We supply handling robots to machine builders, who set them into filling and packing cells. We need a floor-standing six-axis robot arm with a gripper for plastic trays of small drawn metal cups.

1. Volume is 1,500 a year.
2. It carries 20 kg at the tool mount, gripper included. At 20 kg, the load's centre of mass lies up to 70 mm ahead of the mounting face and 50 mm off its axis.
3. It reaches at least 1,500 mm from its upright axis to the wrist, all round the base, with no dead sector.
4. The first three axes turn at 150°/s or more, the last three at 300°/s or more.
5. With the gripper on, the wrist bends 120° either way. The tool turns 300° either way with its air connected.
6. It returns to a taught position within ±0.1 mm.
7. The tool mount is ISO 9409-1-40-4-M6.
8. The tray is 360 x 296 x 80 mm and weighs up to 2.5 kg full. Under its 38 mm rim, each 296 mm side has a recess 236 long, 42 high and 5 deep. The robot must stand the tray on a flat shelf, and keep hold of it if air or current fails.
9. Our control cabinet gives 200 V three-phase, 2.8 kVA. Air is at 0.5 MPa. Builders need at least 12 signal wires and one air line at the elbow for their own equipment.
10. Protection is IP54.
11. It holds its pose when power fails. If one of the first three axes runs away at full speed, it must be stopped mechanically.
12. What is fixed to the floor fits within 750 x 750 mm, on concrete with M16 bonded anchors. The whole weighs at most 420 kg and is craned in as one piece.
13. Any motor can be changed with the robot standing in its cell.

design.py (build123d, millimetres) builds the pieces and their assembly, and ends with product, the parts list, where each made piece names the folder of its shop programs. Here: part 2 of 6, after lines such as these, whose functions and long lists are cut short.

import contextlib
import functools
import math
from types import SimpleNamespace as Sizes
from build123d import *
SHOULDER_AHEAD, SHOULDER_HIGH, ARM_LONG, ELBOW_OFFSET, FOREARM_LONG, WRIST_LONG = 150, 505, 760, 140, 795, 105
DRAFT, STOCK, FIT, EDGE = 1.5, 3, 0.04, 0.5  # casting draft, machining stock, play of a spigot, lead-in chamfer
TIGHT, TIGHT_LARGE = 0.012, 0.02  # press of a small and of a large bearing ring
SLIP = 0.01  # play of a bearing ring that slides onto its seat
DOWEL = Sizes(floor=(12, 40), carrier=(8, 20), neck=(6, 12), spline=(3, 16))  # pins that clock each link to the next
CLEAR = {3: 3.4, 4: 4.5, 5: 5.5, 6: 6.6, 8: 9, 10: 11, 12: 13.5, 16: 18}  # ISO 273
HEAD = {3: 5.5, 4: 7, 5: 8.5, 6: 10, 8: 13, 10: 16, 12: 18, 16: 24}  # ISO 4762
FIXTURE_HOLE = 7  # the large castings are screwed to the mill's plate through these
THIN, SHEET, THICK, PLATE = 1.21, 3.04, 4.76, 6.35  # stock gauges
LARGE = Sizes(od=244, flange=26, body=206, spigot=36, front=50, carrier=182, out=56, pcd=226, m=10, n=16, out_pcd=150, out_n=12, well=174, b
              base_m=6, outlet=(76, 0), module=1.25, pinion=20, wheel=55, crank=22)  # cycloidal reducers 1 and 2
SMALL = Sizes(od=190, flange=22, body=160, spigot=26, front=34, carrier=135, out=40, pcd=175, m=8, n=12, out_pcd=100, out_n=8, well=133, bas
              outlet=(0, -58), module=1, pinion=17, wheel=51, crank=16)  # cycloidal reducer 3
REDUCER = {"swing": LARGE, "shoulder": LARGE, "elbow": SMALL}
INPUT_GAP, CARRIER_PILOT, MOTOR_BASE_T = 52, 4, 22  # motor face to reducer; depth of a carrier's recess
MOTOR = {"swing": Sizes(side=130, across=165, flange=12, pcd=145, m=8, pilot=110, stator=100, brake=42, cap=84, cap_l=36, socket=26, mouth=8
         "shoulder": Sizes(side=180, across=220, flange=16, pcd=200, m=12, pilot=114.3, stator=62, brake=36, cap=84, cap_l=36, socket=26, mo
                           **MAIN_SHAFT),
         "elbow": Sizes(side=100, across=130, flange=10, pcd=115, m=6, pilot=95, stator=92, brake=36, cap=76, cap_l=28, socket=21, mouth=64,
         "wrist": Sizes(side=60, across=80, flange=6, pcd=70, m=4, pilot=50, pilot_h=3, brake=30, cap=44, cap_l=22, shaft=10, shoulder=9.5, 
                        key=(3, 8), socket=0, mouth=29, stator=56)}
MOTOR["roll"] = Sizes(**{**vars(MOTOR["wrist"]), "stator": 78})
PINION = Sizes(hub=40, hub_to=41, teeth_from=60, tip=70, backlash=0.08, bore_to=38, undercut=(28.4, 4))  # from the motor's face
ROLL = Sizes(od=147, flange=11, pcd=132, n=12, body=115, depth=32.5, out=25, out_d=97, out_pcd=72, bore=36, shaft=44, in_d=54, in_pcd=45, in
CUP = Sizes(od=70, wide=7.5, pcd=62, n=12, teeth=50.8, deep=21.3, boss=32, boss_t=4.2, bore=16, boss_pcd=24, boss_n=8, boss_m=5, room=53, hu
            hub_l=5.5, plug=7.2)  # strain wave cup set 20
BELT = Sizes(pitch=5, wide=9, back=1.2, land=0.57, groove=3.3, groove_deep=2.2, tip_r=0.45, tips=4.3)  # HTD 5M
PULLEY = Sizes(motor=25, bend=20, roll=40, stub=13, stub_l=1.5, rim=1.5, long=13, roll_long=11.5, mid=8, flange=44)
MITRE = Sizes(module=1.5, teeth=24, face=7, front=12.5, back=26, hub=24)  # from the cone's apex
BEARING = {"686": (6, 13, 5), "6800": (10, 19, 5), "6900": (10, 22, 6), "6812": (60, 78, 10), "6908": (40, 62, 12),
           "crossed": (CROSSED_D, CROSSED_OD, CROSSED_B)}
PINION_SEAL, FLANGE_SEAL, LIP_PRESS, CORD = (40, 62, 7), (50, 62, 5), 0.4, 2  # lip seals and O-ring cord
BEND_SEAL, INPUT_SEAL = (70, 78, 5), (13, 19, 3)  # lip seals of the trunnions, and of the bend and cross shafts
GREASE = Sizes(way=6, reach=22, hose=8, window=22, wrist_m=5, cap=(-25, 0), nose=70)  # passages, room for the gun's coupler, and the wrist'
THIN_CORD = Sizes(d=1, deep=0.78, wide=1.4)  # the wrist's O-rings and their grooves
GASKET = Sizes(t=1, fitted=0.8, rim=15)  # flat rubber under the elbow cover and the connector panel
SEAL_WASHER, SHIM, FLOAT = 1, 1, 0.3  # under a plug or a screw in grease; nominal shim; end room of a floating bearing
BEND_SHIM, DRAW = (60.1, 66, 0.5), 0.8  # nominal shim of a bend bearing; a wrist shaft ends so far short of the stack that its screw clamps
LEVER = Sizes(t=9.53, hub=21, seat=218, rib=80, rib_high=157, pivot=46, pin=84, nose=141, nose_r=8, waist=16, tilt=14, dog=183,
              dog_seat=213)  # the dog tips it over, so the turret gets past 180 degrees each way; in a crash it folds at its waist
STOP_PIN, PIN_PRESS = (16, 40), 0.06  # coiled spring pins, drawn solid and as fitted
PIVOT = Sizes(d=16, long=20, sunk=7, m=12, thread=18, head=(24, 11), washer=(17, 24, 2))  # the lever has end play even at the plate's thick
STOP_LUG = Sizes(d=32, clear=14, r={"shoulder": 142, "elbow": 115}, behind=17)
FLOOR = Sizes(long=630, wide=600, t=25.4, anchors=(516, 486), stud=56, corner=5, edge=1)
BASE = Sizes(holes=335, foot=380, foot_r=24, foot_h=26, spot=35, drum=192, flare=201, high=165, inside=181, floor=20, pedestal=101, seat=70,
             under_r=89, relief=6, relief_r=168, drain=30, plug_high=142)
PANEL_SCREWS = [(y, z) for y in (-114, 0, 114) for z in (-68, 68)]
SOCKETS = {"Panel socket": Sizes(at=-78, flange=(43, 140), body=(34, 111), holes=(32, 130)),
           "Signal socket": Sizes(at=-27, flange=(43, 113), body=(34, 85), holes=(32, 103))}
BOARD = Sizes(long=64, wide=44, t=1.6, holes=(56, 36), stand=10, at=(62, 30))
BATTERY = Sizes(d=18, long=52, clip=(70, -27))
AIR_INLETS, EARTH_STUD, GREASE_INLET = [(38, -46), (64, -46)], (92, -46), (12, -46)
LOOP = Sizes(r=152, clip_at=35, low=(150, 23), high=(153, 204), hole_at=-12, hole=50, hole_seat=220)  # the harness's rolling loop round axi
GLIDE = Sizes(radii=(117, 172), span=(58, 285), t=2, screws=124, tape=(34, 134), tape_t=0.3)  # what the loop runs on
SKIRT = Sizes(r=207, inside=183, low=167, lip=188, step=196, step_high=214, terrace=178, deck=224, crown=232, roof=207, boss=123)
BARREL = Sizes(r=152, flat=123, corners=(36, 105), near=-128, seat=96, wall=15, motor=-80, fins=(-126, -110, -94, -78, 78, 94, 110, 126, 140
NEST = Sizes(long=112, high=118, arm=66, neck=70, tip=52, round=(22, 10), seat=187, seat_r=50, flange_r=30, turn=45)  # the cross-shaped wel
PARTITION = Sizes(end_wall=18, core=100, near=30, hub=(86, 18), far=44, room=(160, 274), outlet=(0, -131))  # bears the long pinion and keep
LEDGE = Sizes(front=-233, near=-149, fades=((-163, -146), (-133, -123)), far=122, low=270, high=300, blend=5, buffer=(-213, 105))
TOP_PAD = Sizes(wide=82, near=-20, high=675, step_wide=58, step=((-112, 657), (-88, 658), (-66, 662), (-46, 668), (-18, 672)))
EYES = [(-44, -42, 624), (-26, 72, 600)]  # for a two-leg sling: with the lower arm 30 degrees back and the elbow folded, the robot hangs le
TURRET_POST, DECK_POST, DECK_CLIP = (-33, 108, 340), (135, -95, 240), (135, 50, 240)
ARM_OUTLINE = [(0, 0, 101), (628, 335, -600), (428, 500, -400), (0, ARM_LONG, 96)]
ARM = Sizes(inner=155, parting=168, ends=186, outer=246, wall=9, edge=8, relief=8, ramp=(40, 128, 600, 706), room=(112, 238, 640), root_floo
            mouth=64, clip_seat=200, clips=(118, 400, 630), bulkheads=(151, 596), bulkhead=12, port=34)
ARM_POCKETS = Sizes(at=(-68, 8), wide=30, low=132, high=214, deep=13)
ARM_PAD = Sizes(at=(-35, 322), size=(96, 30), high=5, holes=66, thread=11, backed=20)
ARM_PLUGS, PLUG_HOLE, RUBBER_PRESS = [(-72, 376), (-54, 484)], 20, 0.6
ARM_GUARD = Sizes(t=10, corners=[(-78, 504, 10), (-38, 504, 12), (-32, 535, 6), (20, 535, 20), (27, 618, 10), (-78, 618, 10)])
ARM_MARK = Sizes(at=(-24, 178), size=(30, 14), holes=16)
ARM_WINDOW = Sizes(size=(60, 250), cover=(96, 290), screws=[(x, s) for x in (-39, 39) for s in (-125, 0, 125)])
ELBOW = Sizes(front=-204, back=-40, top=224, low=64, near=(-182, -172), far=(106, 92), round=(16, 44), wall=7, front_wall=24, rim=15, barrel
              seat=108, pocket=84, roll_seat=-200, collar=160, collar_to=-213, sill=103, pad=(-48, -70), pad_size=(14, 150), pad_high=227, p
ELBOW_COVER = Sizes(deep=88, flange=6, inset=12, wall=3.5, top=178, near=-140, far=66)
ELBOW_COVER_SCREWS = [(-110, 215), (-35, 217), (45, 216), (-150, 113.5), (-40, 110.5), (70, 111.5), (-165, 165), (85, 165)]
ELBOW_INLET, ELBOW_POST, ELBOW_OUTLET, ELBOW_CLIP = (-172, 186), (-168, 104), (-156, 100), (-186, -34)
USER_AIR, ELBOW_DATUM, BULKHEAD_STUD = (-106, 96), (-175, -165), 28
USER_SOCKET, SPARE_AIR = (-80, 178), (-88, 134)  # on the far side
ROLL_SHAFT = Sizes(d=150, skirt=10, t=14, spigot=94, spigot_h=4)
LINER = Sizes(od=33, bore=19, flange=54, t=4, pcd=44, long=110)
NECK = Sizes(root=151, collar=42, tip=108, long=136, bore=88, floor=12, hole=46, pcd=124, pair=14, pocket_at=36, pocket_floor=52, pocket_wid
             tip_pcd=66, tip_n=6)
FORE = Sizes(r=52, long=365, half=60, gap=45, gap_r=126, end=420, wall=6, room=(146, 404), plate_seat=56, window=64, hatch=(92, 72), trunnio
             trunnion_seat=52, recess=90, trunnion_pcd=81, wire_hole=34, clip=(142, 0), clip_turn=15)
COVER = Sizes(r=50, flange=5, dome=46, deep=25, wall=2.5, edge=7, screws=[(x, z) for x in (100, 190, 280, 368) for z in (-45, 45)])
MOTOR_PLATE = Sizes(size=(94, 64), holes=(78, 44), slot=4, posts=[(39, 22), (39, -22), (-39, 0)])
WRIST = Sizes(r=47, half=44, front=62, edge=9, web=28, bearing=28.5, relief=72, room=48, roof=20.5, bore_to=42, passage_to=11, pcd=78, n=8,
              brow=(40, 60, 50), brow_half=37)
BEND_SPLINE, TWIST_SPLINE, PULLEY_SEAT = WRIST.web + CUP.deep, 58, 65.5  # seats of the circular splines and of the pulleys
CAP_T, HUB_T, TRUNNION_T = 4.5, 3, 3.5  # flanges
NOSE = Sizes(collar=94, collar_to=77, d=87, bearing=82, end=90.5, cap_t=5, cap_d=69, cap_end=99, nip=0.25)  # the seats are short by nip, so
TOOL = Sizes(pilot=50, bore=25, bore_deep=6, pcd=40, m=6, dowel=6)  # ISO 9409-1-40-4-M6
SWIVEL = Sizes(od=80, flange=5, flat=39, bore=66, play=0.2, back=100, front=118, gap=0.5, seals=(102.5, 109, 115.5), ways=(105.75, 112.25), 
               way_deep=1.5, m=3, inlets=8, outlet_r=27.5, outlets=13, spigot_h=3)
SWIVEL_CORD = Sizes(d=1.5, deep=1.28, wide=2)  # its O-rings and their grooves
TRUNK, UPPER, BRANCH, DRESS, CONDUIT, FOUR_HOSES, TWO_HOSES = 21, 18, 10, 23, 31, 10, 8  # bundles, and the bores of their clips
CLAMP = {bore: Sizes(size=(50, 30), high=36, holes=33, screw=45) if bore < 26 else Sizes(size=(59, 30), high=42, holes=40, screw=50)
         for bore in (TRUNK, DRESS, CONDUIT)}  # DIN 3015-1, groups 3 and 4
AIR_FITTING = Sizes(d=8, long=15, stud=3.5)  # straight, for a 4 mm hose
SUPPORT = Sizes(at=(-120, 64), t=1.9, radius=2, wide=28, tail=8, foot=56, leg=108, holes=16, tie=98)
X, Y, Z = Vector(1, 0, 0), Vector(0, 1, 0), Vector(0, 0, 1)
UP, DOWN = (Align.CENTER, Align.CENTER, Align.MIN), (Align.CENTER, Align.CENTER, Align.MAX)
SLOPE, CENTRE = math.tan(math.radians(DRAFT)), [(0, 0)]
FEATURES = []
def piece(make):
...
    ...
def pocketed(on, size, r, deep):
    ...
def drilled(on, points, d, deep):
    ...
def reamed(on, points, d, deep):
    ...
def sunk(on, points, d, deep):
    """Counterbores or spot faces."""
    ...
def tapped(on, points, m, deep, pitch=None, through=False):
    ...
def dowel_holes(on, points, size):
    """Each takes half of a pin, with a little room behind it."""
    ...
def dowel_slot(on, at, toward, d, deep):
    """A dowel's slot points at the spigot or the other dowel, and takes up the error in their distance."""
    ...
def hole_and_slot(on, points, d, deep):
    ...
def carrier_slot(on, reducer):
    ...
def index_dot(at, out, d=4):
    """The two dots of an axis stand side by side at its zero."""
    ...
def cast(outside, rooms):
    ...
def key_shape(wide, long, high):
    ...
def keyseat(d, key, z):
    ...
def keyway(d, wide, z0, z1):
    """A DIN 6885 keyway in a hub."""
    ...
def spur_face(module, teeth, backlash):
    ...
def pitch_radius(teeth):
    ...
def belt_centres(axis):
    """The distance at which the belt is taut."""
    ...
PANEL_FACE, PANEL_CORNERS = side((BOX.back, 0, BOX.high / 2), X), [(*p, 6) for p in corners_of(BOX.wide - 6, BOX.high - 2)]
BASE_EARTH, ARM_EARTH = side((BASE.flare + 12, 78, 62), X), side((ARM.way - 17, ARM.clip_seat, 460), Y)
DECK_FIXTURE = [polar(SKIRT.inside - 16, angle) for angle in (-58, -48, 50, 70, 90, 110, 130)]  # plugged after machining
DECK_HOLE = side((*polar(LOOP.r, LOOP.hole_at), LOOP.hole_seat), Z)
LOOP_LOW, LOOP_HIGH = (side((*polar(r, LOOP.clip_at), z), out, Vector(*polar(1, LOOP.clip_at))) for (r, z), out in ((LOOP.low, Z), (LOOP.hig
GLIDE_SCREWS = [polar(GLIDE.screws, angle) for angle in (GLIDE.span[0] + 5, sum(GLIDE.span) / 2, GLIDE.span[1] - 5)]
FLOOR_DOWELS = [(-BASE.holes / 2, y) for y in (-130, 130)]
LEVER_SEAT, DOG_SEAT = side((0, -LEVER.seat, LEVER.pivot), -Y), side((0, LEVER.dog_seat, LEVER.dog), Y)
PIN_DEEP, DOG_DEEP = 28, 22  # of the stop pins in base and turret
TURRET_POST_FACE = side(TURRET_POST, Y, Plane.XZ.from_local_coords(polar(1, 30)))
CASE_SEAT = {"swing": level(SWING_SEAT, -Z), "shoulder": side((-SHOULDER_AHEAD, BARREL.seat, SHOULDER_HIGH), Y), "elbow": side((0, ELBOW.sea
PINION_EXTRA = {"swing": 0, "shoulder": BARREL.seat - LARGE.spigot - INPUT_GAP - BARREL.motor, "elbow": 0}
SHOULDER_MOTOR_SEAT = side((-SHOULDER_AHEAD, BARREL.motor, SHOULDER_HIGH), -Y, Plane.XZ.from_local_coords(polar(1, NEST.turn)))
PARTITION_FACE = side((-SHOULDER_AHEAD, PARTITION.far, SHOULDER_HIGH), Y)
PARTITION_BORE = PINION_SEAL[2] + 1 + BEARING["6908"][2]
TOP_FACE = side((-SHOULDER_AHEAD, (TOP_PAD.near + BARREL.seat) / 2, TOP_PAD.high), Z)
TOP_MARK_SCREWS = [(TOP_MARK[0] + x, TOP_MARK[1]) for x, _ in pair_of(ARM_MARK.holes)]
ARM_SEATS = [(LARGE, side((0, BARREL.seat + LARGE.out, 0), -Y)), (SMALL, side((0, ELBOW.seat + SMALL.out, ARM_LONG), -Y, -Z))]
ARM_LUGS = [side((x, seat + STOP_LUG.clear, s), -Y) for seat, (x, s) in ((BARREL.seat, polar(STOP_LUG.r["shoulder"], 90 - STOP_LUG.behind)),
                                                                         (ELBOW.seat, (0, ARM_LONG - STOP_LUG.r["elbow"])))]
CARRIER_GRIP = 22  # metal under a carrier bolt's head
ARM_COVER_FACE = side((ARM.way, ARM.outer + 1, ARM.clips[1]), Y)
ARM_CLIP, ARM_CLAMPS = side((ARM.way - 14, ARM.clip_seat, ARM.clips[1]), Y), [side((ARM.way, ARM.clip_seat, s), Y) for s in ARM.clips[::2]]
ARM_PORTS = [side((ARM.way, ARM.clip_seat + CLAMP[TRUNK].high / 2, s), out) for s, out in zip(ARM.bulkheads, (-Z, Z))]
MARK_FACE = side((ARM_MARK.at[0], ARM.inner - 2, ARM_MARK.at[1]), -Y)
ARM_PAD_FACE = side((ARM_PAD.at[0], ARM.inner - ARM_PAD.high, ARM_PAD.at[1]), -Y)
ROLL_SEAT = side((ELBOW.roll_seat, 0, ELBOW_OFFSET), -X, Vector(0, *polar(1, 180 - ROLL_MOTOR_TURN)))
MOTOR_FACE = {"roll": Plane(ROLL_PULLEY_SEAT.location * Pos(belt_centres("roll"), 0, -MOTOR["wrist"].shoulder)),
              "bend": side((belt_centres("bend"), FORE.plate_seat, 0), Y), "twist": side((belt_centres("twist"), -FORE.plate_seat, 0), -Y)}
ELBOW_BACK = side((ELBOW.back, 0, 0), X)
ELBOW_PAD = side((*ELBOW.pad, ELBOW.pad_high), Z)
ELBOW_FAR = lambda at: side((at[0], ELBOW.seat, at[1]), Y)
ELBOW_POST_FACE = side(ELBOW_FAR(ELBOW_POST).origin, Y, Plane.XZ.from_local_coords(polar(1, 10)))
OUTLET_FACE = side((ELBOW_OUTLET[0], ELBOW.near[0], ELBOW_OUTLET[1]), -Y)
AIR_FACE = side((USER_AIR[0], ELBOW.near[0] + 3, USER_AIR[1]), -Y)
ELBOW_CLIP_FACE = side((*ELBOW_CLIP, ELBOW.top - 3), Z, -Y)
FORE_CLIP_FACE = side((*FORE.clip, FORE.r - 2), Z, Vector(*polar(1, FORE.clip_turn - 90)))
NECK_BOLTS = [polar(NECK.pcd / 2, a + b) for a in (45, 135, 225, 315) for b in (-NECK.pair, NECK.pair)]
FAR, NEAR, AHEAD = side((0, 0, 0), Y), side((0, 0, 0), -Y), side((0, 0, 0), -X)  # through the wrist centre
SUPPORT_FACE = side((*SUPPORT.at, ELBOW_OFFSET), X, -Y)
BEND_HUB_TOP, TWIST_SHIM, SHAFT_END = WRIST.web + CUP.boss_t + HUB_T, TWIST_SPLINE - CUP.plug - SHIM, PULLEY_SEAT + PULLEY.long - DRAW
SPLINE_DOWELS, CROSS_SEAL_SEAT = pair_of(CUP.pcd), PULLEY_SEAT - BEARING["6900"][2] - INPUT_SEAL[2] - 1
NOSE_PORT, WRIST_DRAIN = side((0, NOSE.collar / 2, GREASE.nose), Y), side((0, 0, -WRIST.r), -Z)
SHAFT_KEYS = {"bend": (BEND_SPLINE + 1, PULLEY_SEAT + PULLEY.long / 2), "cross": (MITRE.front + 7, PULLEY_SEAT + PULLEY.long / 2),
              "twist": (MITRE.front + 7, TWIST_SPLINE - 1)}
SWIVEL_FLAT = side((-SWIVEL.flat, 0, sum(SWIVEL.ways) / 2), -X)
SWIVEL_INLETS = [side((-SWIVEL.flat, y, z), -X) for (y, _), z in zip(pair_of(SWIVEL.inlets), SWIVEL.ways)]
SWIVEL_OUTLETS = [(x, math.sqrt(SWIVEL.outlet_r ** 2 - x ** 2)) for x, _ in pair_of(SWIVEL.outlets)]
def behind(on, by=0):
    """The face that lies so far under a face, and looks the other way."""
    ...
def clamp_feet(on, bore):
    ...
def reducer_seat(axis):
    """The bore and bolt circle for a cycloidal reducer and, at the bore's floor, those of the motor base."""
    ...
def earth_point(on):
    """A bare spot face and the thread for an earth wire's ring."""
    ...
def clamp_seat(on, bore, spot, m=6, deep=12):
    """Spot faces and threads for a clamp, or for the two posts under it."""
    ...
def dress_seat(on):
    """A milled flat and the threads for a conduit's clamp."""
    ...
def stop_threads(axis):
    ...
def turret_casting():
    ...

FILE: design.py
@piece
def make_turret():
    b, shoulder = BARREL, CASE_SEAT["shoulder"]
    with BuildPart() as turret:
        cast(*turret_casting())
        faced(CASE_SEAT["swing"], 2 * SKIRT.boss + 6)
        faced(level(SKIRT.low, -Z), 2 * SKIRT.r + 6, 2 * SKIRT.boss + 50)
        reducer_seat("swing")
        clamp_seat(LOOP_HIGH, TRUNK, 20)
        reamed(DOG_SEAT, CENTRE, STOP_PIN[0], DOG_DEEP)
        index_dot((SKIRT.r, 0, SKIRT.low + 6), X)
        rib = DECK_POST[2] + 6 - LOOP.hole_seat
        bored(DECK_HOLE.offset(rib), LOOP.hole + 10, rib, 0)
        bored(DECK_HOLE, LOOP.hole, LOOP.hole_seat + 4 - SKIRT.roof, 0)
        drilled(level(SKIRT.deck + 2), DECK_FIXTURE, FIXTURE_HOLE, SKIRT.deck + 4 - SKIRT.roof)
        faced(shoulder, 2 * (TOP_PAD.high - SHOULDER_HIGH + 12))
        bored(shoulder, LARGE.body, LARGE.spigot + 2, 1)
        bored(PARTITION_FACE, PINION_SEAL[1] - TIGHT, PARTITION_BORE)
        tapped(shoulder, circle_of(LARGE.pcd, LARGE.n), LARGE.m, 22)
        tapped(shoulder, [PARTITION.outlet], 10, 10, 1)
        drilled(shoulder, [PARTITION.outlet], GREASE.way, LARGE.spigot + 5)
        stop_threads("shoulder")
        m = MOTOR["shoulder"]
        pocketed(SHOULDER_MOTOR_SEAT.offset(2 * STOCK), (NEST.seat, NEST.seat), NEST.seat_r, 2 * STOCK)
        bored(SHOULDER_MOTOR_SEAT, m.pilot, m.pilot_h + 1)
        tapped(SHOULDER_MOTOR_SEAT, circle_of(m.pcd, 4), m.m, PARTITION.end_wall, through=True)
        clamp_seat(TURRET_POST_FACE, CONDUIT, 32, 8, 15)
        faced(TOP_FACE, (TOP_PAD.wide + 10, b.seat - TOP_PAD.near + 10))
        tapped(TOP_FACE, CENTRE, 8, 12)
        tapped(TOP_FACE, TOP_MARK_SCREWS, 5, 8)
        for at in (*EYES, DECK_POST, DECK_CLIP):
            sunk(side(at, Z).offset(22), CENTRE, 24, 22)
            tapped(side(at, Z), CENTRE, 8, 16)
        tapped(side((*LEDGE.buffer, LEDGE.low), -Z), CENTRE, 8, LEDGE.high - LEDGE.low - 1, through=True)
    return turret.part


def arm_body(wall=0):
    """The lower arm between its flat inner face and its ramped outer face, or the room in it."""
    a, (s0, s1, s2, s3) = ARM, ARM.ramp
    ramps = [(100, -200, 5), (a.ends, -200, 5), (a.ends, s0, 60), (a.outer, s1, 70), (a.outer, s2, 90), (a.ends, s3, 60), (a.ends, 1000, 5), (100, 1000, 5)]
    thickness = Solid.extrude(Plane.YZ.offset(-200) * Face(band(rounded(ramps, wall))), X * 400)
    heights = (a.inner + wall, a.outer + 5) if wall else (a.inner, a.parting, a.outer + 5)
    body = (sideways([(x, s, r - wall) for x, s, r in ARM_OUTLINE], *heights, parting=a.parting) & thickness).solid()
    if wall:
        return body
    flanks = [f for f in body.faces() if abs(f.normal_at().Y) < 0.1]
    rim = [e for e in body.edges() if sum(any(e.is_same(g) for g in f.edges()) for f in flanks) == 1]
    return body.fillet(a.edge, rim)


ARM_OPENINGS = [centred((ARM.way, ARM.clips[1]), ARM_WINDOW.size, 16),
                *(oblong(ARM.way - ARM.mouth / 2, ARM.way + ARM.mouth / 2, s0, s1, 12)
                  for s0, s1 in ((ARM.ramp[0] + 22, ARM.bulkheads[0] + 2), (ARM.bulkheads[1] - 2, ARM.ramp[3] - 22)))]  # the window, and a bay for each clamp


@functools.cache
def lower_arm_casting():
    a, p = ARM, ARM_POCKETS
    with BuildPart() as outside:
        add(arm_body())
        for r, seat in ARM_SEATS:
            top = seat.offset(CARRIER_PILOT + STOCK)
            add(boss(top, r.carrier + 14, a.inner + a.edge - top.origin.Y))
            add(revolved([(0, -a.relief), (r.out_pcd / 2 - 18, -a.relief, 4), (r.out_pcd / 2 - 16, 10), (0, 10)], seat), mode=Mode.SUBTRACT)
        add(sideways(centred(ARM_PAD.at, ARM_PAD.size, 6), a.inner - ARM_PAD.high - 2, a.inner + 2, parting=a.inner + 2))
        add([boss(on.offset(2), STOP_LUG.d, a.inner + a.edge - on.origin.Y) for on in ARM_LUGS])
        add(sideways(centred(ARM_MARK.at, [v + 4 for v in ARM_MARK.size], 4), a.inner - 4, a.inner + 2, parting=a.inner + 2))
        add(sideways(centred((a.way, a.clips[1]), [v + 2 for v in ARM_WINDOW.cover], 13), a.outer - 2, a.outer + 1 + STOCK, parting=a.outer - 2))
        for x in p.at:
            add(softened(sideways(oblong(x - p.wide / 2, x + p.wide / 2, p.low, p.high, 5), a.inner - 1, a.inner + p.deep - 1, parting=a.inner - 1), Axis.Y, 3,
                         [-1]), mode=Mode.SUBTRACT)
    with BuildPart() as room:
        add(arm_body(a.wall))
        steps = [(a.root_floor, a.room[0], 6), (300, a.room[0], 6), (300, a.room[2], 6), (100, a.room[2], 6), (100, a.room[1] + 60, 6),
                 (a.root_floor, a.room[1] - 12, 10)]
        extrude(Plane.YZ * Face(band(rounded(steps))), amount=200, both=True, mode=Mode.INTERSECT)
        for opening in ARM_OPENINGS:
            add(sideways(opening, a.ends + 6, a.outer + 8, parting=a.ends + 6))
        for on in ARM_PORTS:  # a bulkhead parts each open bay from the closed room
            add(on * revolved(corners_of(200, a.bulkhead, (a.port / 2 + 100, -a.bulkhead / 2))), mode=Mode.SUBTRACT)
        for on in (ARM_CLIP, ARM_EARTH, *(foot for seat in ARM_CLAMPS for foot in clamp_feet(seat, TRUNK))):
            add(boss(on.offset(2), 18, 45), mode=Mode.SUBTRACT)
        for at in pair_of(ARM_PAD.holes):  # bosses keep the pad's threads blind
            add(boss(behind(Plane(ARM_PAD_FACE.location * Pos(*at)), ARM_PAD.backed), 16, a.wall), mode=Mode.SUBTRACT)
    return outside.part, [room.part]


@piece
def make_lower_arm():
    a = ARM
    with BuildPart() as arm:
        cast(*lower_arm_casting())
        for r, seat in ARM_SEATS:
            drilled(seat.offset(-a.relief), circle_of(r.out_pcd - 60, 3), FIXTURE_HOLE, a.ends - seat.origin.Y + 4)
            faced(seat.offset(CARRIER_PILOT), r.carrier + 20)
            bored(seat.offset(CARRIER_PILOT), r.carrier, CARRIER_PILOT)
            drilled(seat, circle_of(r.out_pcd, r.out_n), CLEAR[12], CARRIER_GRIP + 1)
            carrier_slot(seat, r)
            drilled(seat.offset(-a.relief), CENTRE, GREASE.reach, a.ends - seat.origin.Y - a.relief + 1)
            sunk(behind(seat, CARRIER_GRIP + 48), circle_of(r.out_pcd, r.out_n), 20, 48)
        for on in ARM_LUGS:
            faced(on, (STOP_LUG.d + 2,) * 2)
        faced(ARM_PAD_FACE, ARM_PAD.size)
        tapped(ARM_PAD_FACE, pair_of(ARM_PAD.holes), 8, ARM_PAD.thread)
        pocketed(MARK_FACE.offset(2), tuple(v + 10 for v in ARM_MARK.size), 7, 2)
        tapped(MARK_FACE, pair_of(ARM_MARK.holes), 5, 11)
        drilled(side((0, a.inner, 0), -Y), ARM_PLUGS, PLUG_HOLE, a.wall + 1)
        faced(ARM_COVER_FACE, tuple(v + 6 for v in ARM_WINDOW.cover))
        tapped(ARM_COVER_FACE, ARM_WINDOW.screws, 5, a.wall + 1, through=True)
        for on in ARM_CLAMPS:
            clamp_seat(on, TRUNK, 20)
        sunk(ARM_CLIP.offset(3), CENTRE, 20, 3)
        tapped(ARM_CLIP, CENTRE, 6, 12)
        index_dot((ARM_OUTLINE[-1][2], a.parting, ARM_LONG), X)
        earth_point(ARM_EARTH)
    return arm.part


def elbow_section(k, low=ELBOW.low):
    """The box's outline (y, z) at its front (0) or back (1)."""
    near, far, e = ELBOW.near[k], ELBOW.far[k], ELBOW
    return [(near, low - SLOPE * near, 12), (0, low, 200), (far, low + SLOPE * far, 12), (far, e.top - SLOPE * far, e.round[k] * 0.6), (0, e.top, 200),
            (near, e.top + SLOPE * near, e.round[k])]


@functools.cache
def elbow_casting():
    e, far = ELBOW, ELBOW.seat + STOCK
    across = lambda x, circles: Plane.YZ.offset(x) * band(circles)
    box = Solid.make_loft([across(e.front - 5, rounded(elbow_section(0))), across(e.back + 10, rounded(elbow_section(1)))], ruled=True)
    plan = [(e.front - 2, 0, 200), (e.front - 2 + 250 * SLOPE, -250, 5), (e.back + 8 - 250 * SLOPE, -250, 5), (e.back + 8, 0, 200),
            (e.back + 8 - 250 * SLOPE, 250, 5), (e.front - 2 + 250 * SLOPE, 250, 5)]
    box = (box & Solid.extrude(Face(band(rounded(plan))), Z * 300)).solid()
    box = box.fillet(7, [edge for edge in box.edges() if edge.bounding_box().max.X < e.front + 8 and not (abs(edge.center().Y) < 9 and edge.length > 100)])
    knuckle = [(0, 0, e.barrel + 2), (-160, 80, 20)]
    with BuildPart() as outside:
        add(box)
        add(softened(sideways(knuckle, e.shroud, 0, far), Axis.Y, 6, [0]))
        add(revolved([(0, 0), (e.collar / 2 + 1, 0), (e.collar / 2, e.roll_seat - e.collar_to + 2), (0, e.roll_seat - e.collar_to + 5)], ROLL_SEAT))
        add(sideways(oblong(e.pad[0] - e.pad_size[0] / 2 - 2, e.pad[0] + e.pad_size[0] / 2 + 2, e.top - 22, e.pad_high + 6, 6), e.pad[1] - e.pad_size[1] / 2, 0,
                     e.pad[1] + e.pad_size[1] / 2))
        for at, d in ((ELBOW_INLET, 42), (USER_SOCKET, 34), (SPARE_AIR, 24)):
            add(boss(ELBOW_FAR(at).offset(2), d, 20))
        add([boss(on.offset(2), 22, 20) for on in clamp_feet(ELBOW_POST_FACE, CONDUIT)])
        add([boss(OUTLET_FACE, 38, 10), boss(AIR_FACE, 24, 8)])
    with BuildPart() as room:
        inner = Solid.make_loft([across(e.front + e.wall + 3, rounded(elbow_section(0), e.wall + 2)),
                                 across(e.back - 17, rounded(elbow_section(1), e.wall))], ruled=True)
        add(softened(inner, Axis.X, 4))
        gusset = softened(sideways([(x, z, r - e.wall - 1) for x, z, r in knuckle], e.shroud + e.wall + 1, 0, e.far[1] - e.wall - 2), Axis.Y, 3)
        add(gusset.cut(revolved([(0, -200), (e.barrel - 3, -200), (e.barrel - 3, 200), (0, 200)], FAR)))
        extrude(Face(across(e.back - 24, rounded(elbow_section(1, e.sill), e.rim))), amount=36, dir=X)
        add(boss(side((e.front + e.front_wall, 0, ELBOW_OFFSET), X), e.collar, 20), mode=Mode.SUBTRACT)
        add(Solid.make_cylinder(ROLL.body / 2 - STOCK, 50, ROLL_SEAT.offset(-30)))
        plate = behind(MOTOR_FACE["roll"], -THICK)
        add([boss(Plane(plate.location * Pos(*p, 2)), 13, 62) for p in MOTOR_PLATE.posts], mode=Mode.SUBTRACT)
        add(drafted(SUPPORT_FACE, centred((0, 0), (16, SUPPORT.wide + 3), 6), -78, 2, parting=-78), mode=Mode.SUBTRACT)
        add([boss(behind(on, 18), 18, 16) for on in clamp_feet(ELBOW_CLIP_FACE, DRESS)], mode=Mode.SUBTRACT)
        add([boss(behind(on, 24), 20, 20) for on in clamp_feet(ELBOW_POST_FACE, CONDUIT)], mode=Mode.SUBTRACT)
    motor, bore, well = e.seat - SMALL.spigot - INPUT_GAP, SMALL.body / 2 - STOCK, SMALL.well / 2 - STOCK
    shroud = revolved([(0, e.shroud - 1), (e.pocket, e.shroud - 1), (e.pocket - 2, motor - 22), (well, motor - 18), (well, motor + STOCK),
                       (bore, motor + STOCK, 3), (bore, far + 1), (0, far + 1)], FAR)
    return outside.part, [room.part, shroud]


@piece
def make_elbow_housing():
    e = ELBOW
    with BuildPart() as housing:
        cast(*elbow_casting())
        faced(side((-50, e.seat, 60), Y), (320, 330))
        reducer_seat("elbow")
        bored(CASE_SEAT["elbow"].offset(-SMALL.spigot - INPUT_GAP), SMALL.well, 20, 0)
        stop_threads("elbow")
        tapped(ELBOW_FAR(ELBOW_INLET), CENTRE, 25, 21, 1.5, through=True)
        tapped(ELBOW_FAR(USER_SOCKET), CENTRE, 20, 22, 1.5, through=True)
        tapped(ELBOW_FAR(SPARE_AIR), CENTRE, 14, 22, 1.5, through=True)
        tapped(ELBOW_POST_FACE, pair_of(CLAMP[CONDUIT].holes), 8, 15)
        collar = ROLL_SEAT.offset(e.roll_seat - e.collar_to)
        faced(collar, e.collar + 6)
        bored(collar, ROLL.od + 2, e.roll_seat - e.collar_to, 0)
        bored(ROLL_SEAT, ROLL.body, ROLL.depth + 1.5)
        tapped(ROLL_SEAT, circle_of(ROLL.pcd, ROLL.n), 5, 12)
        faced(side((e.back, (e.near[1] + e.far[1]) / 2, (e.sill - 2 + e.pad_high + 8) / 2), X), (e.far[1] - e.near[1] + 36, e.pad_high + 10 - e.sill))
        tapped(ELBOW_BACK, ELBOW_COVER_SCREWS, 5, 12)
        plate = behind(MOTOR_FACE["roll"], -THICK)
        sunk(plate.offset(3), MOTOR_PLATE.posts, 16, 3)
        tapped(plate, MOTOR_PLATE.posts, 4, 10)
        sunk(SUPPORT_FACE.offset(3), [p[::-1] for p in pair_of(SUPPORT.holes)], 22, 3)
        tapped(SUPPORT_FACE, [p[::-1] for p in pair_of(SUPPORT.holes)], 4, 10)
        faced(ELBOW_PAD, tuple(v + 8 for v in e.pad_size))
        tapped(ELBOW_PAD, [p[::-1] for p in pair_of(e.pad_holes)], 6, 14, through=True)
        sunk(level(e.top - 3), [ELBOW_DATUM], 14, 3.5)
        dress_seat(ELBOW_CLIP_FACE)
        index_dot((e.barrel, e.seat - 8, 0), X)
        index_dot((e.collar_to + 4, 0, ELBOW_OFFSET - e.collar / 2 - 1), -Z)
        tapped(OUTLET_FACE, CENTRE, 25, 12, 1.5, through=True)
        tapped(AIR_FACE, CENTRE, 14, 11, 1.5, through=True)
    return housing.part


@functools.cache
def elbow_cover_casting():
    """Its own z runs back from the housing's rear face, and its x along the housing's y."""
    c, foot = ELBOW_COVER, elbow_section(1, ELBOW.sill)
    low = ELBOW.sill + c.inset + 4
    crown = [(c.near, low - SLOPE * c.near, 14), (0, low, 200), (c.far, low + SLOPE * c.far, 14), (c.far, c.top - SLOPE * c.far, 16), (0, c.top, 200),
             (c.near, c.top + SLOPE * c.near, 24)]
    dome = lambda wall, z0: softened(Solid.make_loft([Plane.XY.offset(z0) * band(rounded(foot, c.inset + wall)),
            Plane.XY.offset(c.deep - wall) * band(rounded(crown, wall))], ruled=True), Axis.Z, 10 - wall, [-1])
    with BuildPart() as cover:
        add([drafted(Plane.XY, rounded(foot), -2, c.flange, parting=-2), dome(0, 0)])
        add(dome(c.wall, -3), mode=Mode.SUBTRACT)
    return cover.part, []


@piece
def make_elbow_cover():
    with BuildPart() as cover:
        cast(*elbow_cover_casting())
        faced(side((sum(ELBOW.near[1:] + ELBOW.far[1:]) / 2, (ELBOW.sill + ELBOW.top) / 2, 0), -Z),
              (ELBOW.far[1] - ELBOW.near[1] + 6, ELBOW.top - ELBOW.sill + 6))
        drilled(level(0, -Z), [(x, -y) for x, y in ELBOW_COVER_SCREWS], CLEAR[5], ELBOW_COVER.flange + 1)
    return cover.part


@functools.cache
def neck_casting():
    """Its own z runs from the roll shaft toward the wrist."""
    n = NECK
    with BuildPart() as neck:
        add(revolved([(n.bore / 2, -2), (n.root / 2, -2), (n.root / 2 - 1.5, n.collar, 60), (n.tip / 2 + 3, n.long - 18, 60), (n.tip / 2, n.long + 2),
                      (0, n.long + 2), (0, n.long - n.floor - 2), (n.bore / 2 - 3, n.long - n.floor - 2, 3)]))
        pocket = drafted(Plane.XY, oblong(n.pocket_floor - 2.5, n.root, -n.pocket_wide / 2 - 2.5, n.pocket_wide / 2 + 2.5, 11), n.pocket_at + 1, n.long + 4,
                         parting=n.long + 4)
        add([Rot(0, 0, a) * pocket for a in (45, 135, 225, 315)], mode=Mode.SUBTRACT)
    return neck.part, []


@piece
def make_neck():
    n = NECK
    with BuildPart() as neck:
        cast(*neck_casting())
        faced(level(0, -Z), n.root + 4)
        bored(level(0, -Z), ROLL_SHAFT.spigot, ROLL_SHAFT.spigot_h + 1)
        drilled(level(0, -Z), NECK_BOLTS, CLEAR[8], n.pocket_at + 2)
        dowel_holes(level(0, -Z), [(n.pcd / 2, 0)], DOWEL.neck)
        sunk(level(n.long - n.floor - 6, -Z), circle_of(n.tip_pcd, n.tip_n), 14, 6)
        faced(level(n.long), n.tip + 6)
        drilled(level(n.long), circle_of(n.tip_pcd, n.tip_n), CLEAR[8], n.floor + 1)
        dowel_holes(level(n.long), [(n.tip_pcd / 2, 0)], DOWEL.neck)
        bored(level(n.long), n.hole, n.floor + 3)
        sunk(level(n.pocket_at + 3), NECK_BOLTS, 14, 3)
    return neck.part


FORE_WINDOWS = [(centred((belt_centres(axis) + shift, 0), size, 8), way * turn) for axis, way in (("bend", 1), ("twist", -1))
                for shift, size, turn in ((0, (FORE.window + 2,) * 2, 1), (8, FORE.hatch, -1))]

@functools.cache
def forearm_casting():
    f, half, inner = FORE, FORE.half + 2, FORE.r - FORE.wall
    with BuildPart() as outside:
        add(sideways([(0, 0, f.r), (f.long, 0, f.r)], -half, 0, half))
        add(revolved([(0, f.long - 12), (f.r - 3, f.long - 12), (NECK.tip / 2, f.end + 2), (NECK.hole / 2 + 2, f.end + 5), (0, f.end + 6)], side((0, 0, 0), X)))
    fork = revolved([(0, -f.gap - 0.5), (f.gap_r, -f.gap - 0.5, 4), (f.gap_r, f.gap + 0.5, 4), (0, f.gap + 0.5)], FAR)
    with BuildPart() as room:
        add(softened(sideways(rounded([(f.room[0], -inner, 24), (f.room[1], -inner, 40), (f.room[1], inner, 40), (f.room[0], inner, 24)]), -f.gap, 0,
                              f.gap), Axis.Y, 4))
        for window, way in FORE_WINDOWS:
            add(sideways(window, way * (f.gap - 6), way * (half + 1), parting=way * (f.gap - 6)))
    return outside.part, [room.part, fork]


@piece
def make_forearm():
    f, end = FORE, side((FORE.end, 0, 0), X)
    with BuildPart() as forearm:
        cast(*forearm_casting())
        for on, axis in ((FAR, "bend"), (NEAR, "twist")):
            faced(Plane(on.location * Pos(f.long / 2, 0, f.half)), (f.long + 2 * f.r + 4, 2 * f.r + 4))
            bored(on.offset(f.half), f.recess, f.half - f.trunnion_seat, 0)
            bored(on.offset(f.trunnion_seat), f.trunnion, f.trunnion_seat - f.gap + 1)
            tapped(on.offset(f.trunnion_seat), circle_of(f.trunnion_pcd, 8), 4, f.trunnion_seat - f.gap - 0.5, through=True)
            pocketed(MOTOR_FACE[axis].offset(f.half - f.plate_seat), (MOTOR_PLATE.size[0] + 8, MOTOR_PLATE.size[1] + 4), 7, f.half - f.plate_seat)
            tapped(MOTOR_FACE[axis], corners_of(*MOTOR_PLATE.holes), 4, f.plate_seat - f.gap, through=True)
            tapped(on.offset(f.half), COVER.screws, 4, 10)
        faced(end.offset(3), NECK.tip + 4)
        faced(end, NECK.tip + 4, NECK.hole - FIT)
        sunk(end.offset(3), CENTRE, f.wire_hole, f.end - f.room[1] + 6)
        tapped(end, circle_of(NECK.tip_pcd, NECK.tip_n), 8, 16)
        dowel_holes(end, [(NECK.tip_pcd / 2, 0)], DOWEL.neck)
        dress_seat(FORE_CLIP_FACE)
        index_dot((0, f.gap + 4, 1 - f.r), -Z)
    return forearm.part


@functools.cache
def side_cover_casting():
    """Its own z runs out from the forearm's side."""
    c = COVER
    track = lambda r: [(0, 0, r), (FORE.long, 0, r)]
    with BuildPart() as hollow:
        add(softened(drafted(Plane.XY, track(c.dome - c.wall), -3, c.deep - c.wall, parting=-3), Axis.Z, c.edge - c.wall, [-1]))
        add([Pos(x, y, -4) * Solid.make_cone(7, 8, c.deep + 4) for x, y in c.screws], mode=Mode.SUBTRACT)
    with BuildPart() as cover:
        add(softened(drafted(Plane.XY, track(c.r + 0.4), -2, c.flange, parting=-2), Axis.Z, 1.5, [-1]))
        add(softened(drafted(Plane.XY, track(c.dome), 0, c.deep), Axis.Z, c.edge, [-1]))
        fillet([e for e in cover.edges().filter_by_position(Axis.Z, c.flange - 0.01,
                c.flange + 0.01) if e.distance_to(Edge.make_line((0, 0, c.flange), (FORE.long, 0, c.flange))) < c.dome + 1], 2)
        add([hollow.part, *(Pos(x, y, c.flange - 1) * Solid.make_cone(4.2, 4.8, c.deep) for x, y in c.screws)], mode=Mode.SUBTRACT)
    return cover.part, []


@piece
def make_side_cover():
    c = COVER
    with BuildPart() as cover:
        cast(*side_cover_casting())
        faced(side((FORE.long / 2, 0, 0), -Z), (FORE.long + 2 * c.r + 6, 2 * c.r + 6))
        drilled(level(0, -Z), c.screws, CLEAR[4], c.flange)
    return cover.part


@functools.cache
def wrist_casting():
    w, half = WRIST, WRIST.half + 2
    with BuildPart() as outside:
        add(softened(sideways([(0, 0, w.r), (-w.front + 8, w.r - 12, 12), (-w.front + 8, 12 - w.r, 12)], -w.half + 1, 0, w.half - 1), Axis.Y, w.edge))
        add(softened(sideways(oblong(-w.brow[1], -w.brow[0], w.r - 10, w.brow[2], 3), -w.brow_half, 0, w.brow_half), Axis.Y, 1.5))
        add(revolved([(0, -half), (w.r - 2.5, -half), (w.r - 1, 0), (w.r - 2.5, half), (0, half)], FAR))
        add(revolved([(0, w.front - 16), (NOSE.d / 2 - 3.5, w.front - 16), (NOSE.d / 2 - 1, w.front - 8), (NOSE.d / 2 - 1, w.front + 2),
                      (0, w.front + 3.5)], AHEAD))
    with BuildPart() as room:
        add(revolved([(0, -w.roof), (w.room / 2 - 1, -w.roof, 4), (w.room / 2, w.web + STOCK), (w.relief / 2 - STOCK, w.web + STOCK, 3),
                      (w.relief / 2 - STOCK, half + 1), (0, half + 1)], NEAR))
        add(revolved([(0, 0), (w.roof - STOCK - 0.5, 0), (w.roof - STOCK, w.bore_to + STOCK), (CUP.od / 2 - STOCK, w.bore_to + STOCK, 3),
                      (CUP.od / 2 - STOCK, w.front + 6), (0, w.front + 6)], AHEAD))
    return outside.part, [room.part]


@piece
def make_wrist_body():
    w, web = WRIST, WRIST.web
    with BuildPart() as body:
        cast(*wrist_casting())
        for on in (FAR, NEAR):
            faced(on.offset(w.half), 2 * w.r + 4)
            bored(on.offset(w.half), BEARING["6812"][1] - TIGHT_LARGE, w.half - w.bearing)
            bored(on.offset(w.bearing), w.relief, w.bearing - web, 0)
        bored(FAR.offset(web), CUP.bore, 5)
        drilled(FAR.offset(web - 5), CENTRE, GREASE.way, web - w.roof - 4)  # from the bend reducer to the drain
        tapped(FAR.offset(web), circle_of(CUP.boss_pcd, CUP.boss_n), CUP.boss_m, web - w.roof, through=True)
        faced(AHEAD.offset(w.front), (2 * w.r + 4, 2 * w.r + 4))
        bored(AHEAD.offset(w.front), CUP.od, w.front - w.bore_to)
        bored(AHEAD.offset(w.bore_to), 2 * w.roof + 0.2, w.bore_to - w.passage_to, 0)  # room for the twist shaft's gear
        tapped(AHEAD.offset(w.front), circle_of(w.pcd, w.n), 4, 9)
        tapped(WRIST_DRAIN, CENTRE, GREASE.wrist_m, 8)
        drilled(WRIST_DRAIN, CENTRE, 4, w.r - w.room / 2 + 2)
        index_dot((0, w.half - 6, 1 - w.r), -Z)
    return body.part


# ================================================================ Turned pieces, all but the roll shaft and the wrist's nose, cap and ring
@piece
def make_motor_base(axis):
    """Carries a main motor, its lip seal and the grease outlet; z runs from the motor's face."""
    r, m = REDUCER[axis], MOTOR[axis]
    with BuildPart() as disc:
        turned(0, [(r.body - 3 * FIT, MOTOR_BASE_T)], [(m.pilot, m.pilot_h + 1), (PINION_SEAL[1] - 10, MOTOR_BASE_T - PINION_SEAL[2] - 1),
                (PINION_SEAL[1], MOTOR_BASE_T)])
        grooved(r.body, MOTOR_BASE_T / 2)
        drilled(level(0, -Z), circle_of(r.base_pcd, 8), CLEAR[r.base_m], MOTOR_BASE_T + 1)
        tapped(level(0, -Z), circle_of(m.pcd, 4), m.m, 1.5 * m.m + 3)  # blind: the grease is behind them
        tapped(level(0, -Z), [r.outlet], 10, MOTOR_BASE_T, 1, through=True)
    return disc.part


@piece
def make_input_pinion(axis):
    """Meshes with the gears of the reducer's three cranks; z runs from the motor's face."""
    p, m, r, extra = PINION, MOTOR[axis], REDUCER[axis], PINION_EXTRA[axis]
    od, relief = r.module * (r.pinion + 2), p.bore_to - p.undercut[1]
    with BuildPart() as pinion:
        turned(m.shoulder, [(p.hub - SLIP, p.hub_to + extra), (od, p.tip + extra)],
               [(m.shaft, p.bore_to), (0, p.tip)] + [(HEAD[m.tip_m] + 2, p.tip + extra)] * bool(extra), 0.3)
        drilled(level(p.bore_to, -Z), CENTRE, CLEAR[m.tip_m], p.tip + 1 - p.bore_to)
        grooved(od, (p.hub_to + p.teeth_from) / 2 + extra, 2.4 * r.module, p.teeth_from - p.hub_to)  # room for the hob
        undercut(m.shaft, p.undercut[0], relief, p.bore_to)  # the slotting tool and the grinding wheel run out in it
        keyway(m.shaft, m.key[0], m.shoulder, relief + 2)
        with BuildSketch(level(p.teeth_from + extra - 1)):
            Circle(od)
            add(spur_face(r.module, r.pinion, p.backlash), mode=Mode.SUBTRACT)
        extrude(amount=p.tip - p.teeth_from + 2, mode=Mode.SUBTRACT)
    return pinion.part


@piece
def make_roll_shaft():
    """Between the roll reducer's output, at z = 0, and the neck; its skirt covers the reducer's screws."""
    s, top = ROLL_SHAFT, ROLL_SHAFT.t + ROLL_SHAFT.spigot_h
    with BuildPart() as shaft:
        turned(-s.skirt, [(s.d, s.t), (s.spigot - FIT, top)], [(s.d - 7, -2.5), (ROLL.out_d, 0), (LINER.od + 0.2, top)])
        drilled(level(top), circle_of(ROLL.out_pcd, ROLL.n), CLEAR[5], top + 1)
        tapped(level(top), circle_of(LINER.pcd, 3), 4, 8)
        tapped(level(s.t), NECK_BOLTS, 8, s.t + 2.5, through=True)
        dowel_holes(level(s.t), [(NECK.pcd / 2, 0)], DOWEL.neck)
        index_dot((0, s.d / 2, 0), Y)
    return shaft.part


@piece
def make_cable_liner():
    with BuildPart() as liner:
        turned(-LINER.long, [(LINER.od, 0), (LINER.flange, LINER.t)], [(LINER.bore, LINER.t)])
        drilled(level(LINER.t), circle_of(LINER.pcd, 3), CLEAR[4], LINER.t + 1)
    return liner.part


def pulley_od(teeth):
    return round(2 * (pitch_radius(teeth) - BELT.land), 2)


def belt_grooves(teeth, z0, z1):
    """Each groove has a round root, and flanks that flare to the rounded tips on both its sides."""
    b, rim = BELT, pulley_od(teeth) / 2
    aside = math.degrees(math.asin(b.tips / 2 / (rim - b.tip_r)))
    groove = ((rim - b.tip_r - 0.01, -aside, b.tip_r), (rim - b.groove_deep + b.groove / 2, 0, -b.groove / 2), (rim - b.tip_r - 0.01, aside, b.tip_r))
    outline = [(*polar(centre, 360 * k / teeth + angle), r) for k in range(teeth) for centre, angle, r in groove]
    FEATURES.append(Sizes(kind="teeth", on=level(z1), teeth=teeth, outline=outline, rim=rim, deep=z1 - z0))
    extrude(Pos(0, 0, z0) * Face(Wire.make_circle(rim + 1), [band(outline)]), amount=z1 - z0, dir=Z, mode=Mode.SUBTRACT)


@piece
def make_pulley(teeth):
    p, m = PULLEY, MOTOR["wrist"]
    with BuildPart() as pulley:
        turned(0, [(p.stub, p.stub_l), (round(pulley_od(teeth) + 5), p.stub_l + p.rim), (pulley_od(teeth), p.long)], [(m.shaft, p.long)], 0.3)
        belt_grooves(teeth, p.stub_l + p.rim, p.long)
        keyway(m.shaft, m.key[0], 0, p.long)
    return pulley.part


@piece
def make_roll_pulley():
    od = pulley_od(PULLEY.roll)
    with BuildPart() as pulley:
        turned(-2, [(round(od + 5), 0), (od, PULLEY.roll_long)], [(ROLL.in_d, 0), (ROLL.bore, PULLEY.roll_long)], 0.3)
        belt_grooves(PULLEY.roll, 0, PULLEY.roll_long)
        drilled(level(PULLEY.roll_long), circle_of(ROLL.in_pcd, 6), CLEAR[4], PULLEY.roll_long + 1)
    return pulley.part


def trunnion_steps():
    """The outside that both trunnions have: the bearing's sliding seat, the seal's track, pilot and flange."""
    bore, _, wide = BEARING["6812"]
    return [(bore - SLIP, WRIST.bearing + wide + BEND_SHIM[2]), (BEND_SEAL[0], FORE.gap), (FORE.trunnion - FIT, FORE.trunnion_seat),
            (FORE.recess - 1, FORE.trunnion_seat + TRUNNION_T)]


def trunnion_holes():
    flange = level(FORE.trunnion_seat + TRUNNION_T)
    drilled(flange, circle_of(FORE.trunnion_pcd, 8), CLEAR[4], TRUNNION_T + 1)
    tapped(flange, pair_of(FORE.trunnion_pcd), 4, TRUNNION_T, through=True)  # two screws in these jack it out


@piece
def make_bend_trunnion():
    rim = BEND_SPLINE + CUP.wide + 2.2  # centres the spline and the cap
    with BuildPart() as trunnion:
        turned(WRIST.bearing + 0.5, [*trunnion_steps(), (CUP.od + 3, rim)], [(CUP.room, BEND_SPLINE), (CUP.od, rim)])
        trunnion_holes()
        tapped(level(BEND_SPLINE), circle_of(CUP.pcd, CUP.n), 3, 5)
    return trunnion.part


@piece
def make_twist_trunnion():
    _, od, wide = BEARING["6900"]
    with BuildPart() as trunnion:
        turned(MITRE.back, [(od + 8, WRIST.bearing + 0.5), *trunnion_steps(), (od + 10, PULLEY_SEAT)],
               [(od - TIGHT, MITRE.back + wide), (od - 4, CROSS_SEAL_SEAT), (INPUT_SEAL[1], PULLEY_SEAT - wide), (od - TIGHT, PULLEY_SEAT)])
        trunnion_holes()
    return trunnion.part


@piece
def make_bend_cap():
    """Closes the bend reducer, and carries its lip seal, its input bearing and its grease inlet."""
    (_, od, wide), seat = BEARING["6800"], BEND_SPLINE + CUP.wide
    with BuildPart() as cap:
        turned(seat, [(CUP.od - FIT, seat + CAP_T), (od + 7, PULLEY_SEAT + 1)],
               [(CUP.room, PULLEY_SEAT - wide - INPUT_SEAL[2]), (od - TIGHT, PULLEY_SEAT), (od - 3, PULLEY_SEAT + 1)])
        drilled(level(seat + CAP_T), circle_of(CUP.pcd, CUP.n), CLEAR[3], CAP_T + 1)
        tapped(level(seat + CAP_T), [GREASE.cap], GREASE.wrist_m, CAP_T, through=True)
    return cap.part


@piece
def make_clamp_hub():
    """Centres and clamps a flexspline's boss, which seats on z = 0; the bend shaft's tip bearing floats in its bore."""
    (_, od, wide), top = BEARING["686"], CUP.boss_t + HUB_T
    with BuildPart() as hub:
        turned(-4, [(CUP.bore - FIT, CUP.boss_t), (CUP.boss + 2, top)], [(od - 2, top - wide - FLOAT), (od + FIT / 2, top)], 0.3)
        drilled(level(top), circle_of(CUP.boss_pcd, CUP.boss_n), CLEAR[CUP.boss_m], HUB_T + 1)
    return hub.part


def keyed_end(end, keys):
    m = MOTOR["wrist"]
    for z in keys:
        keyseat(m.shaft, m.key, z)
    tapped(level(end), CENTRE, m.tip_m, 9)


@piece
def make_bend_shaft():
    d, (tip, _, wide) = MOTOR["wrist"].shaft, BEARING["686"]
    with BuildPart() as shaft:
        turned(BEND_HUB_TOP - wide, [(tip + TIGHT / 2, BEND_HUB_TOP), (tip + 2, BEND_HUB_TOP + 2), (d, BEND_SPLINE + CUP.plug),
                                     (d + 3, PULLEY_SEAT - BEARING["6800"][2]), (d, SHAFT_END)], edge=0.3)
        grooved(d, BEND_SPLINE - CUP.hub_l - 0.55, 0.2, 1.1)  # DIN 471, 10 x 1
        keyed_end(SHAFT_END, SHAFT_KEYS["bend"])
    return shaft.part


@piece
def make_mitre_shaft(which):
    """Its head draws the mitre gear against the bearings."""
    d, end = MOTOR["wrist"].shaft, {"cross": SHAFT_END, "twist": TWIST_SPLINE + CUP.hub_l - DRAW}[which]
    with BuildPart() as shaft:
        turned(MITRE.front - 2, [(d + 3, MITRE.front), (d, end)], edge=0.3)
        keyed_end(end, SHAFT_KEYS[which])
    return shaft.part


@piece
def make_twist_carrier():
    (_, od, wide), seat = BEARING["6900"], TWIST_SPLINE - CUP.wide
    with BuildPart() as carrier:
        turned(MITRE.back, [(od + 8, seat - CAP_T), (CUP.od - FIT, seat)],
               [(od - TIGHT, MITRE.back + wide), (od - 4, TWIST_SHIM - wide), (od - TIGHT, TWIST_SHIM), (CUP.room, seat)])
        drilled(level(seat), circle_of(CUP.pcd, CUP.n), CLEAR[3], CAP_T + 1)
        hole_and_slot(level(seat), SPLINE_DOWELS, DOWEL.spline[0], CAP_T + 1)
        drilled(level(TWIST_SHIM), circle_of(CUP.room - 12, 4), GREASE.way, CAP_T)  # from the twist reducer to the drain
    return carrier.part


@piece
def make_wrist_nose():
    od, c, end = BEARING["crossed"][1], THIN_CORD, NOSE.end - NOSE.nip
    with BuildPart() as nose:
        turned(TWIST_SPLINE, [(CUP.od - FIT, WRIST.front), (NOSE.collar, NOSE.collar_to), (NOSE.d, end)],
               [(CUP.room, NOSE.bearing - 4), (od - 7, NOSE.bearing), (od, NOSE.end - c.deep), (od + 2 * c.wide, end)])
        grooved(CUP.od, (TWIST_SPLINE + WRIST.front) / 2, c.deep, c.wide)
        tapped(level(TWIST_SPLINE, -Z), circle_of(CUP.pcd, CUP.n), 3, 5)
        hole_and_slot(level(TWIST_SPLINE, -Z), SPLINE_DOWELS, DOWEL.spline[0], DOWEL.spline[1] - CUP.wide - CAP_T)
        for out in (X, -X):  # the collar's flats pass between the fork's cheeks
            faced(side(out * WRIST.half + Z * (WRIST.front + NOSE.collar_to) / 2, out), (WRIST.half, NOSE.collar_to - WRIST.front + 2))
        tapped(NOSE_PORT, CENTRE, GREASE.wrist_m, 8)
        drilled(NOSE_PORT, CENTRE, 4, (NOSE.collar - CUP.room) / 2 + 1)
        drilled(level(end), circle_of(WRIST.pcd, WRIST.n), CLEAR[4], NOSE.end - WRIST.front + 0.5)
    return nose.part


@piece
def make_seal_cap():
    _, od, wide = BEARING["crossed"]
    with BuildPart() as cap:
        turned(NOSE.end, [(NOSE.d, NOSE.end + NOSE.cap_t), (NOSE.cap_d - FIT, NOSE.cap_end)],
               [(od, NOSE.bearing + wide), (od - 7, NOSE.cap_end - FLANGE_SEAL[2]), (FLANGE_SEAL[1], NOSE.cap_end)])
        drilled(level(NOSE.end + NOSE.cap_t), circle_of(WRIST.pcd, WRIST.n), CLEAR[4], NOSE.cap_t + 1)
        index_dot((0, NOSE.d / 2, NOSE.end + NOSE.cap_t / 2), Y, 2)
    return cap.part


@piece
def make_clamp_ring():
    with BuildPart() as ring:
        turned(TWIST_SPLINE + CUP.deep, [(BEARING["crossed"][0] + 8, NOSE.bearing)], [(CUP.bore, NOSE.bearing)], 0.3)
        drilled(level(NOSE.bearing), circle_of(CUP.boss_pcd, CUP.boss_n), CLEAR[CUP.boss_m], 3.5)
    return ring.part


@piece
def make_tool_flange():
    (bore, _, wide), t = BEARING["crossed"], TOOL
    with BuildPart() as flange:
        turned(NOSE.bearing + NOSE.nip, [(bore, NOSE.bearing + wide), (t.pilot - FIT, WRIST_LONG)],
               [(CUP.bore, NOSE.bearing + 2.5), (0, WRIST_LONG - t.bore_deep), (t.bore, WRIST_LONG)])
        tapped(level(NOSE.bearing + NOSE.nip, -Z), circle_of(CUP.boss_pcd, CUP.boss_n), CUP.boss_m, 7.5)
        tapped(level(WRIST_LONG), circle_of(t.pcd, 4), t.m, 8.5)
        reamed(level(WRIST_LONG), [(0, -t.pcd / 2)], t.dowel, 7)
        index_dot((0, t.pilot / 2, NOSE.cap_end + 1.5), Y, 2)
    return flange.part


@piece
def make_swivel_ring():
    """Stands still on the seal cap, under the nose's screws; a hose feeds each of the hub's grooves through it."""
    s, seat, end = SWIVEL, NOSE.end + NOSE.cap_t, SWIVEL.front - SWIVEL.gap
    with BuildPart() as ring:
        turned(seat, [(NOSE.d, seat + s.flange), (s.od, end)], [(NOSE.cap_d, NOSE.cap_end + NOSE.nip), (s.bore, end)], 0.8)
        sunk(level(end), circle_of(WRIST.pcd, WRIST.n), HEAD[4] + 1, end - seat - s.flange)
        drilled(level(seat, -Z), circle_of(WRIST.pcd, WRIST.n), CLEAR[4], s.flange + 0.5)
        faced(SWIVEL_FLAT, (s.od / 2, s.od / 2))
        for on in SWIVEL_INLETS:
            tapped(on, CENTRE, s.m, s.flat - s.bore / 2, through=True)
    return ring.part


@piece
def make_swivel_hub():
    """Turns with the tool flange; a cross hole leads each air groove to a port in its front face."""
    s, c, t = SWIVEL, SWIVEL_CORD, TOOL
    with BuildPart() as hub:
        turned(s.back, [(s.bore - s.play, s.front), (t.bore - FIT, s.front + s.spigot_h)], [(t.pilot, WRIST_LONG), (0, s.front + s.spigot_h)])
        for z in s.seals:
            grooved(s.bore, z, c.deep, c.wide)
        for (x, y), z in zip(SWIVEL_OUTLETS, s.ways):
            grooved(s.bore, z, s.way_deep, s.way)
            drilled(level(s.front), [(x, y)], s.way, s.front - z + 1)
            drilled(side((x, s.bore / 2, z), Y), CENTRE, s.way - 0.5, s.bore / 2 - y)
        tapped(level(s.front), SWIVEL_OUTLETS, s.m, AIR_FITTING.stud + 1)
        drilled(level(s.front), circle_of(t.pcd, 4), CLEAR[t.m], s.front - WRIST_LONG + 0.5)
        reamed(level(s.front), [(0, -t.pcd / 2)], t.dowel, s.front - WRIST_LONG + 0.5)
        dowel_slot(level(WRIST_LONG, -Z), (0, t.pcd / 2), (0, 0), t.dowel, DOWEL.neck[1] / 2 + 0.5)
    return hub.part


# ================================================================ Sheet pieces
def blank(outline, t, holes=()):
    """A laser-cut flat: its outline, and holes as (place, length, width, corner radius)."""
    FEATURES.append(Sizes(kind="sheet", t=t, outline=outline, holes=holes))
    extrude(Face(band(outline)), amount=t)
    for at, long, wide, r in holes:
        shape = Solid.make_cylinder(r, t) if long == 2 * r else key_shape(wide, long,
                t) if wide == 2 * r else Solid.extrude(Face(band(centred((0, 0), (long, wide), r))), Z * t)
        add(Pos(*at) * shape, mode=Mode.SUBTRACT)


def engraved(t, long):
    """A line across the middle of a flat."""
    FEATURES.append(Sizes(kind="line", ends=[p[::-1] for p in pair_of(long)]))
    with Locations((0, 0, t)):
        Box(0.3, long, 0.3, align=DOWN, mode=Mode.SUBTRACT)


def holes_of(points, d):
    return [(at, d, d, d / 2) for at in points]


@piece
def make_floor_plate():
    with BuildPart() as plate:
        blank(centred((0, 0), (FLOOR.long, FLOOR.wide), FLOOR.corner), FLOOR.t)
        chamfer(plate.edges().group_by(Axis.Z)[-1], FLOOR.edge)
        drilled(level(FLOOR.t), corners_of(*FLOOR.anchors), CLEAR[16], FLOOR.t + 1)
        tapped(level(FLOOR.t), corners_of(BASE.holes, BASE.holes), 16, FLOOR.t, through=True)
        reamed(level(FLOOR.t), FLOOR_DOWELS, DOWEL.floor[0], FLOOR.t + 1)
    return plate.part


@piece
def make_connector_panel():
    with BuildPart() as panel:
        cutouts = [((s.at, 0), s.body[0] + 1, s.body[1] + 1, 3) for s in SOCKETS.values()]
        blank(rounded(PANEL_CORNERS), PLATE, cutouts + holes_of([*AIR_INLETS, GREASE_INLET], 14.5))
        drilled(level(PLATE), PANEL_SCREWS, CLEAR[5], PLATE + 1)
        tapped(level(PLATE), [p for s in SOCKETS.values() for p in corners_of(*s.holes, (s.at, 0))] + [EARTH_STUD], 4, PLATE, through=True)
        tapped(level(PLATE), corners_of(*BOARD.holes, BOARD.at), 3, PLATE, through=True)
        tapped(level(PLATE), [BATTERY.clip], 6, PLATE, through=True)
    return panel.part


@piece
def make_gasket(under):
    corners, holes = {"panel": (PANEL_CORNERS, PANEL_SCREWS), "elbow cover": (elbow_section(1, ELBOW.sill), ELBOW_COVER_SCREWS)}[under]
    FEATURES.append(Sizes(kind="gasket", corners=corners, rim=GASKET.rim, t=GASKET.t, points=holes, d=CLEAR[5]))
    with BuildPart() as gasket:
        with BuildSketch():
            add(Face(band(rounded(corners))))
            add(Face(band(rounded(corners, GASKET.rim))), mode=Mode.SUBTRACT)
            with Locations(*holes):
                Circle(CLEAR[5] / 2, mode=Mode.SUBTRACT)
        extrude(amount=GASKET.t)
    return gasket.part


@piece
def make_arm_guard():
    """A rubber pad that keeps the forearm's hoses off the lower arm when the elbow is folded."""
    g = ARM_GUARD
    FEATURES.append(Sizes(kind="gasket", corners=g.corners, rim=0, t=g.t, points=[]))
    with BuildPart() as guard:
        extrude(Face(band(rounded(g.corners))), amount=g.t, dir=Z)
    return guard.part


@piece
def make_top_plate():
    with BuildPart() as plate:
        blank(centred((0, 0), (TOP_PAD.wide - 2, BARREL.seat - TOP_PAD.near - 2), 4), SHEET,
              holes_of(CENTRE, CLEAR[8]) + holes_of(TOP_MARK_SCREWS, CLEAR[5]))
    return plate.part


@piece
def make_zero_mark():
    with BuildPart() as tab:
        blank(centred((0, 0), ARM_MARK.size, 2), SHEET, holes_of(pair_of(ARM_MARK.holes), CLEAR[5]))
        engraved(SHEET, ARM_MARK.size[1] - 1)
    return tab.part


@piece
def make_stop_lever():
    """Rocks on its pivot at the origin, as far as the pin in its window lets it."""
    v, pin = LEVER, STOP_PIN[0]
    high, aside = polar(v.pin, v.tilt)
    flank = [(aside + 2, v.pin, 22), (v.waist + 10, v.pin + 34, -10)]
    with BuildPart() as lever:
        blank([(0, 0, v.hub), *flank, (0, v.nose, v.nose_r), *((-x, y, r) for x, y, r in flank[::-1])], v.t,
              holes_of(CENTRE, PIVOT.d + 0.3) + [((0, (high + v.pin) / 2), 2 * aside + pin, pin + 5, pin / 2)])
    return lever.part


@piece
def make_glide_ring():
    inner, outer = GLIDE.radii
    first, last = ((*polar((inner + outer) / 2 + 0.5, angle), (outer - inner) / 2) for angle in GLIDE.span)
    with BuildPart() as ring:
        blank([first, (0, 0, outer), last, (0, 0, -inner)], GLIDE.t, holes_of(GLIDE_SCREWS, CLEAR[4]))
    return ring.part
